**Kick-off: spindle motor clamp bracket**

Owners and builders of small CNC routers need a bracket that holds a round motor spindle on the machine's vertical carriage. We sell through dealers: about 3,000 a year, made in batches of a few hundred, so that we don't hold a year's stock. It is a middle-priced item, so cost matters, but a slipping spindle costs us the customer.

**What it meets**
- Spindle: 0.8 to 1.5 kW, 24,000 rpm, up to 3 kg. Its thin-walled steel housing is 65 mm h7 and must not be marked.
- Carriage: a flat plate. Customers drill and tap it themselves for M6 socket head screws (10 mm heads), at heights that clear their rails.

**Targets**
- Hold 1 kN along the spindle and 30 Nm about it, together, with no screw tightened beyond 10 Nm.
- Carry a 300 N cutting force in any direction, 90 mm below the bracket.
- Grip at least 60 mm of the housing.
- Hold the spindle parallel to the carriage face within 0.1 mm over the gripped length.
- Spindle axis no more than 50 mm from the carriage face.
- Room: 145 mm wide, 90 mm along the spindle, 100 mm out from the carriage.
- Mass no more than 1.2 kg.
- The user shifts the spindle by hand, at any fit within tolerance, with nothing taken off the machine. All adjustment is from the front with one hexagon key, because guards close the sides.
- Works in wood dust and aluminium chips, with the housing at up to 60 °C.

**Means**

We have sawing, CNC milling, turning, sheet-metal work and welding in house. Regular suppliers cover extrusions, castings, forgings, mouldings, fasteners, heat treatment and finishing.

**Design reasoning**

## What the grip must resist

At 1.5 kW and 24,000 rpm the motor gives only 1500 / (2π × 400) = 0.6 Nm. The 30 Nm is for a jammed cutter. At the housing's surface it is 30 / 0.0325 = 920 N. Together with 1 kN along the axis, the bore must hold √(1000² + 920²) = 1.36 kN by friction.

The fit matters as much. A 65 H7 bore on a 65 h7 housing leaves 0 to 0.06 mm of clearance. At the loose end the clamp has to close π × 0.06 = 0.19 mm round the circumference. At the tight end the housing won't slide unless something opens the bore.

## Ways to hold a thin round housing

| Option | For | Against |
|---|---|---|
| Closed ring with radial set screws | Simplest | 1 kN at friction 0.1 needs about 5 kN through the screw tips, which dents the housing |
| Saddle and loose cap, four screws | Even grip | Two pieces bored as a pair; the cap is loose while the height is set |
| One-piece split clamp | One bore, nothing comes off | A wall must bend at every use |

I take the split clamp.

A slit at the front, between two ears, would put the screws across the machine, where the guards block the key. I put the slit at the left, parallel to the carriage. It parts a free lug from a fixed jaw, and the screws face the user. The round front wall is the lug's spring, and it runs into a solid shoulder on the right.

## Closing force from a hand key

80 N on a 100 mm key is 8 Nm. An M8 screw then pulls 8 / (0.2 × 0.008) = 5 kN, and two pull 10 kN. Closing the wall by 0.19 mm uses about 0.4 kN of that.

The screws sit 39 mm left of the bore axis, and the middle of the shoulder is 40.6 mm right of it. Taking the shoulder as a hinge, the lug side presses the housing with 9.6 × 79.6 / 40.6 = 18.8 kN. Friction of 0.1 on both halves holds about 3.8 kN, 2.8 times the need. The mean pressure is 18,800 / (65 × 77) = 3.8 MPa, too little to dent steel. How far it squeezes a thin wall must be worked out once spindle makers have given the thickness.

The 39 mm leaves 2 mm of metal between clearance hole and bore at the slit, and 2 mm outside the 14 mm counterbore. The bare head face bears on 57 mm², so 5 kN gives 88 MPa, just under the 90 MPa yield of the as-cast aluminium chosen below. That sets the torque at 8 Nm, but not safely: the 0.2 is a guess, and at 0.15 the seats see 117 MPa. Before release the torque must come down to 6 Nm: the seats then see 88 MPa at 0.15, and the grip still holds about 2.8 kN at 0.2.

The M8 x 40 screws reach 16.5 mm into the jaw. About 15 mm of that is working thread, and 3.5 mm of thread remains beyond the tip.

## Opening the bore without bending it for good

A screwdriver in the slit would open the bore, but nothing would limit it. A third M8 screw between the other two threads through the lug and pushes on the plain jaw. With its tip on the jaw, its head is 0.35 mm off its seat. It can spread the slit that far, which adds 0.35 / π = 0.11 mm to the mean bore; then the head seats and further torque stays in the lug.

The wall is 9.5 mm thick and 78 mm long. I estimate 0.8 kN for the full spread, to be tested. Bending is worst where the wall meets the shoulder, 67 mm from the screw: 800 × 67 / (78 × 9.5² / 6) = 46 MPa. The corner there raises this to an estimated 65 MPa, so it gets a 3 mm radius. For the same spread stress rises with thickness: a 12 mm wall would see about 82 MPa.

On the lug side the counterbores cut into the same radius. The lever there is only about 10 mm, so it can stand that.

## Fitting a carriage that we don't know

Ready-drilled holes would fix the heights of the screws, so the flanges stay blank. Each is 16 mm thick and 14 mm wide, with 11.7 mm flat for a 10 mm head. Heights are free, but the two rows must be 112 to 115 mm apart. The customer drills from the back, as a chuck at the front would hit the block.

The largest tipping moment comes from 300 N outward at the cutter and 1 kN upward: 300 × 0.168 + 1000 × 0.0445 = 95 Nm about the top edge. Lower screws 66 mm from that edge share 1.4 kN, which a 16 mm flange carries easily.

The bore axis is 44.5 mm from the back, which leaves 12 mm of metal behind the bore. Along the spindle, three 14 mm counterbores with 9.5 mm between them and 8.5 mm at the ends make 78 mm. The lug face is set back 15 mm from the front of the round wall, so seated heads don't add to the depth.

## Making 3,000 bodies in small batches

Milling from a solid block starts with about 2.3 kg for a body of under 1 kg. Extrusion is the close rival: the section is constant and the alloy would be stronger. But it needs a large hollow die, and the whole year is only 234 m, about 3 t, likely to come as one mill run. A steel casting die serves batches of a few hundred. Grey iron in this shape would weigh about 2.6 kg.

| Piece | Count | Material | Process |
|---|---|---|---|
| Body | 1 | Aluminium A356, as cast, yield 90 MPa | Gravity die cast, blasted, milled |
| Pinch screw, ISO 4762 M8 x 40 | 2 | Steel 8.8, blackened | Bought |
| Jack screw, ISO 4762 M8 x 25 | 1 | Steel 8.8, blackened | Bought |

The body is cast back upward. Its sides widen 1.5° toward the back so that it leaves the die, and steel cores form the bore. Back, ends and bore carry machining stock.

Back and ends are milled first, then the bore is finished while the ring is still closed. The screw holes follow from the front. The 3 mm slit is sawn last.

The jack screw is threaded to its head. A 9 mm relief, 4 mm deep under its seat, clears the thread's run-out. The two screw lengths differ by 15 mm, so a mix-up shows.

## Assembly

1. Deburr and wash the body; gauge bore and threads.
2. Pass the pinch screws through the lug and start them in the jaw.
3. Run the jack screw in until its head seats, check 0.25 to 0.45 mm of spread with feelers, and back it off.
4. Try the grip on a 65 mm plug, then slacken.

In use, the jack screw is nipped lightly against the jaw after clamping, so that it can't shake out.

## Check against the brief

| Target | Verdict |
|---|---|
| 1 kN with 30 Nm, 10 Nm a screw at most | 3.8 kN against 1.36 kN at 8 Nm, and 2.8 kN at the 6 Nm that the seats call for, by calculation; friction to be tested |
| 300 N, 90 mm below | 39 Nm about mid-length; the grip resists about 18.8 kN × 77 mm / 6 = 240 Nm before an end lifts, for forces square to the carriage. Sideways forces and the carriage joint to be tested |
| Grip 60 mm | Met: 77 mm inside the chamfers |
| Parallel within 0.1 mm | Toleranced at 0.05 mm; to be gauged |
| Axis within 50 mm | Met: 44.5 mm |
| 145 x 90 x 100 mm | Met: 128 x 78 x 86.5 mm; 90.5 mm out with the jack screw backed off 14.5 mm |
| 1.2 kg | Met: about 1.0 kg with screws |
| Shifts by hand, nothing removed | 0.11 mm of opening by calculation, 0.08 mm once the spread is reduced as below; to be tried at the tightest fit |
| Front access, one key | Met: three 6 mm sockets |
| Dust, chips, 60 °C | To be tested; aluminium grows more than the steel housing, by about 65 × 40 × 0.00001 = 0.026 mm from 20 to 60 °C, so screws are retightened warm. The grip left before that, and the seat pressure after cooling, are still to be calculated |
| 3,000 a year, middle price | Process suits the batches; not costed |

Weak spots that stay open:
- Pinch screws tightened on an empty bore bend the wall for good after about 0.35 × 90 / 65 = 0.5 mm of closing. The slit doesn't prevent it, and the jack screw set on the jaw may sink in: 10 kN on its 6.8 mm tip is 275 MPa. The jaw needs a hard steel pad there, which isn't in the model yet.
- Standard screw length may stray 0.42 mm either way, more than the whole spread. Each lot is measured and the jack seat cut to suit. A replacement must match the old screw, so we must sell spares by measured length. At 0.45 mm of spread the wall sees about 84 MPa, close to yield and on an estimated force, so the nominal spread must be reduced, to about 0.25 mm.
- The seats have no washers, so general M8 torque tables don't apply. The body must carry the right torque; the model lacks that marking.

design.py (build123d, millimetres) builds the pieces and their assembly, and ends with product, the parts list, where each made piece names the folder of its shop programs. Its other words: bodies: what moves as one, the first standing still; joints: a tree, each at 0 in the pose drawn; stops: copies that meet at the end of a range; order: each copy with the way it comes from, and how far; show: about six seconds of the product at work; stands: false if it is held, hung or bolted down; mounted: what a wall, door or bench holds; part_of: the larger machine; carries: the load of its use; yearly: how many are made in a year; spec: the ratings, loads, sizes and flows of such a product; tolerances: datums, sizes and fits that matter, by piece.

FILE: design.py
"""Split clamp bracket for a 65 mm router spindle: a cast body, two pinch screws and a jack screw."""
from math import isclose, radians, sqrt, tan

from build123d import *


# Body: the bore's axis is z, the back looks to +y
BORE = 65  # H7, for a 65 h7 motor spindle housing
LENGTH = 78
WALL = 9.5
BACK = 44.5  # axis to the mounting face, which is plain and flat
FRONT = 27  # axis to the face of lug and shoulder
BASE_W = 128  # the flanges are blank: the buyer drills them for M6 screws
BASE_T = 16
BLOCK_W = 96  # at the front
DRAFT = 1.5  # the sides widen toward the back, where the die parts
CORNER_R = 1
FLANGE_ROOT_R = 1.5
WALL_ROOT_R = 3
EDGE = 0.5
SLIT = 3  # its edges are deburred after sawing
SPREAD = 0.35  # the jack screw opens the slit so far, then its head seats: 800 N, 65 MPa at the wall's root

# Screws: ISO 4762 M8, class 8.8
THREAD = 8
PITCH = 1.25
PINCH_L = 40  # threaded over the last 28
JACK_L = 25  # threaded to the head; a longer one would lose the stop
TIP = 0.6
HEAD_D = 13
HEAD_H = 8
HEAD_R = 0.8
UNDER_HEAD_R = 0.3  # leaves the standard's bearing face
KEY = 6
KEY_DEPTH = 4.4
KEY_MOUTH_D = 7.2
KNURLS = 60
KNURL_W = 0.2
KNURL_FROM = 1.5  # a plain band stays next to the bearing face

# Screw holes
SCREW_X = -39
SCREW_STEP = 23.5
SEAT_D = 14
SEAT_DEPTH = 5
CLEAR_D = 9  # ISO 273 medium, through the lug
LEAD_IN = 0.5  # the clearance drill runs on into the jaw, and its point countersinks the thread
RELIEF = 4  # clearance under the jack screw's seat, for the three pitches of run-out under its head
DRILL_POINT = 140
TAP_DRILL = 6.8
THREAD_DEPTH = 20  # in the fixed jaw
DRILL_DEPTH = 24  # in the fixed jaw
JACK_Z = LENGTH / 2
PINCH_Z = (JACK_Z - SCREW_STEP, JACK_Z + SCREW_STEP)
JAW_Y = SLIT / 2
SEAT_Y = SEAT_DEPTH - FRONT
JACK_SEAT_Y = JAW_Y + SPREAD - JACK_L  # the wall's stop, cut to suit the measured length of each lot of screws

PINCH_SLACK = 7.5  # head to seat
JACK_SLACK = 14.5  # tip to jaw
PINCH_Y = SEAT_Y - PINCH_SLACK
JACK_Y = JAW_Y - JACK_SLACK - JACK_L


def outline(stock=0):
    """The body's section: base, block and round front wall. As cast, the back carries stock."""
    def corners_at(y):
        return section.vertices().filter_by(lambda corner: isclose(corner.Y, y)).sort_by(Axis.X)

    slope = tan(radians(DRAFT))
    block_d = FRONT + BACK + stock
    with BuildSketch() as section:
        with Locations(Location((0, BACK + stock), 180)):
            Trapezoid(BASE_W + 2 * stock * slope, BASE_T + stock, 90 - DRAFT, align=(Align.CENTER, Align.MIN))
            Trapezoid(BLOCK_W + 2 * block_d * slope, block_d, 90 - DRAFT, align=(Align.CENTER, Align.MIN))
        Circle(BORE / 2 + WALL)
        for y, root_r in (-FRONT, WALL_ROOT_R), (BACK - BASE_T, FLANGE_ROOT_R):
            fillet(corners_at(y)[1:3], root_r)
            left, *_, right = corners_at(y)
            fillet([left, right], CORNER_R)
        if not stock:
            fillet(corners_at(BACK), CORNER_R)
    return section.sketch


def make_body():
    lug_face, jaw_face = Plane.XZ.offset(FRONT), Plane.XZ.offset(-JAW_Y)
    pinch_holes = [(SCREW_X, z) for z in PINCH_Z]
    with BuildPart() as body:
        with BuildSketch():
            add(outline())
            with Locations(Rotation(0, 0, 180)):  # the bore is one face, from slit to slit
                Circle(BORE / 2, mode=Mode.SUBTRACT)
        extrude(amount=LENGTH)
        chamfer(body.faces().filter_by(Axis.Z).edges(), EDGE)
        # The slit parts the lug from the fixed jaw; the front wall is the lug's spring
        Box(BASE_W / 2, SLIT, LENGTH, align=(Align.MAX, Align.CENTER, Align.MIN), mode=Mode.SUBTRACT)
        # Pinch screws pass through the lug and thread into the jaw
        with Locations(lug_face), Locations(*pinch_holes):
            CounterBoreHole(CLEAR_D / 2, SEAT_D / 2, SEAT_DEPTH, FRONT + JAW_Y + LEAD_IN)
        with BuildSketch(jaw_face.offset(-LEAD_IN)), Locations(*pinch_holes):
            Circle(CLEAR_D / 2)
        extrude(amount=-EDGE, taper=DRILL_POINT / 2, mode=Mode.SUBTRACT)
        for diameter, depth in (THREAD, THREAD_DEPTH), (TAP_DRILL, DRILL_DEPTH):
            with BuildSketch(jaw_face), Locations(*pinch_holes):
                Circle(diameter / 2)
            extrude(amount=-depth, mode=Mode.SUBTRACT)
        # The jack screw threads into the lug and presses on the plain jaw
        with Locations(lug_face), Locations((SCREW_X, JACK_Z)):
            CounterBoreHole(CLEAR_D / 2, SEAT_D / 2, FRONT + JACK_SEAT_Y, FRONT + JACK_SEAT_Y + RELIEF)
            Hole(THREAD / 2, FRONT)
    return body.part


def make_screw(length):
    with BuildPart() as screw:
        with BuildSketch():
            Circle(HEAD_D / 2)
        extrude(amount=HEAD_H)
        fillet(screw.edges().sort_by(Axis.Z)[-1], HEAD_R)
        fillet(screw.edges().sort_by(Axis.Z)[0], UNDER_HEAD_R)
        # Straight knurl
        with BuildSketch(Plane.XY.offset(KNURL_FROM)), PolarLocations(HEAD_D / 2 + KNURL_W / sqrt(2), KNURLS):
            Rectangle(2 * KNURL_W, 2 * KNURL_W, rotation=45)
        extrude(amount=HEAD_H, mode=Mode.SUBTRACT)
        with BuildSketch(Plane.XY.offset(HEAD_H)):
            RegularPolygon(KEY / 2, 6, major_radius=False)
        extrude(amount=-KEY_DEPTH, mode=Mode.SUBTRACT)
        with BuildSketch(Plane.XY.offset(HEAD_H)):
            Circle(KEY_MOUTH_D / 2)
        extrude(amount=KEY - KEY_MOUTH_D, taper=45, mode=Mode.SUBTRACT)
        with BuildSketch():
            Circle(THREAD / 2)
        extrude(amount=-length)
        chamfer(screw.edges().sort_by(Axis.Z)[0], TIP)
    return screw.part


def make_pinch_screw():
    return make_screw(PINCH_L)


def make_jack_screw():
    return make_screw(JACK_L)


if __name__ == "__main__":
    body, pinch_screw, jack_screw = make_body(), make_pinch_screw(), make_jack_screw()
    assembly = Compound(children=[
        Location((0, 0, 0)) * body,  # Body-1
        *[Location((SCREW_X, PINCH_Y, z), (90, 0, 0)) * pinch_screw for z in PINCH_Z],  # Pinch screw
        Location((SCREW_X, JACK_Y, JACK_Z), (90, 0, 0)) * jack_screw,  # Jack screw-1
    ])


def turn(travel):
    """Degrees that a screw turns over that travel."""
    return 360 * travel / PITCH


def screw_joint(name, z, back, forward):
    return {"name": name, "type": "screw", "on": "bracket", "moves": name + " screw", "at": [SCREW_X, 0, z],
            "axis": [0, 1, 0], "pitch": PITCH, "range": [-turn(back), turn(forward)], "comes_out": True}


product = {
    "name": "Spindle motor clamp bracket, 65 mm",
    "yearly": 3000,
    "part_of": "CNC router",
    "stands": False,
    "mounted": ["Body-1"],
    "pieces": {
        # As cast, with no heat treatment: yield 90 MPa or more
        "Body": {"folder": "body", "material": "aluminium A356", "finish": "blasted aluminium"},
        "Pinch screw": {"bought": f"ISO4762 M{THREAD}x{PINCH_L}", "finish": "blackened steel"},
        "Jack screw": {"bought": f"ISO4762 M{THREAD}x{JACK_L}", "finish": "blackened steel"},
    },
    "bodies": {"bracket": ["Body-1"], "lower pinch screw": ["Pinch screw-1"], "upper pinch screw": ["Pinch screw-2"], "jack screw": ["Jack screw-1"]},
    "joints": [
        screw_joint("lower pinch", PINCH_Z[0], PINCH_Y + PINCH_L - JAW_Y, PINCH_SLACK),
        screw_joint("upper pinch", PINCH_Z[1], PINCH_Y + PINCH_L - JAW_Y, PINCH_SLACK),
        screw_joint("jack", JACK_Z, JACK_Y + JACK_L - JACK_SEAT_Y - RELIEF, JACK_SLACK),
    ],
    "stops": [
        {"joint": "lower pinch", "at": turn(PINCH_SLACK), "between": ["Pinch screw-1", "Body-1"]},
        {"joint": "upper pinch", "at": turn(PINCH_SLACK), "between": ["Pinch screw-2", "Body-1"]},
        {"joint": "jack", "at": turn(JACK_SLACK), "between": ["Jack screw-1", "Body-1"]},
    ],
    "order": [
        {"put": ["Body-1"]},
        {"put": ["Pinch screw-1", "Pinch screw-2"], "from": [0, -1, 0], "travel": PINCH_L},
        {"put": ["Jack screw-1"], "from": [0, -1, 0], "travel": JACK_L},
    ],
    "show": [
        {"move": {"jack": turn(JACK_SLACK)}, "seconds": 2.4},
        {"move": {"jack": turn(JACK_SLACK - SLIT)}, "seconds": 0.8},
        {"move": {"lower pinch": turn(PINCH_SLACK), "upper pinch": turn(PINCH_SLACK)}, "seconds": 2},
        {"move": {"jack": turn(JACK_SLACK)}, "seconds": 0.8},  # nipped against the jaw, so that it can't shake out
    ],
    "carries": [{"on": ["Body-1"], "newtons": 1000}],
    "spec": {
        "size": [BASE_W, None, LENGTH],
        "grams": 1010,
        "rpm": 24000,
        "mates": [["Body-1", f"motor spindle bore {BORE} H7", [0, 0, LENGTH], [0, 0, 1]]],
        "loads": [
            {"on": "Body-1", "newtons": 1000, "way": [0, 0, -1], "at": [0, -BORE / 2, JACK_Z]},
            {"on": "Body-1", "newtons": 300, "way": [1, 0, 0], "at": [BORE / 2, 0, 0]},
            {"joint": "lower pinch", "newton_metres": 8},
            {"joint": "upper pinch", "newton_metres": 8},
            {"joint": "jack", "newton_metres": 8},
        ],
    },
    "tolerances": {"Body": {
        "general": "ISO 2768-mK",
        # Back and lower end. Sideways the general tolerance holds the bore: the buyer drills the flanges from it
        "datums": [[0, BACK, JACK_Z], [0, BACK - BASE_T / 2, 0]],
        "features": [
            {"at": [0, 0, JACK_Z], "d": BORE, "size": "H7", "position": 0.05, "ra": 1.6},  # before slitting
            {"at": [0, BACK, JACK_Z], "place": 0.025, "ra": 3.2},  # the back is flat within 0.05
            # Jack seat and jaw set the spread; the seat is given for a screw of nominal length
            *[{"at": [SCREW_X, y, JACK_Z + (CLEAR_D + SEAT_D) / 4], "place": 0.05} for y in (JACK_SEAT_Y, JAW_Y)],
        ],
    }},
}
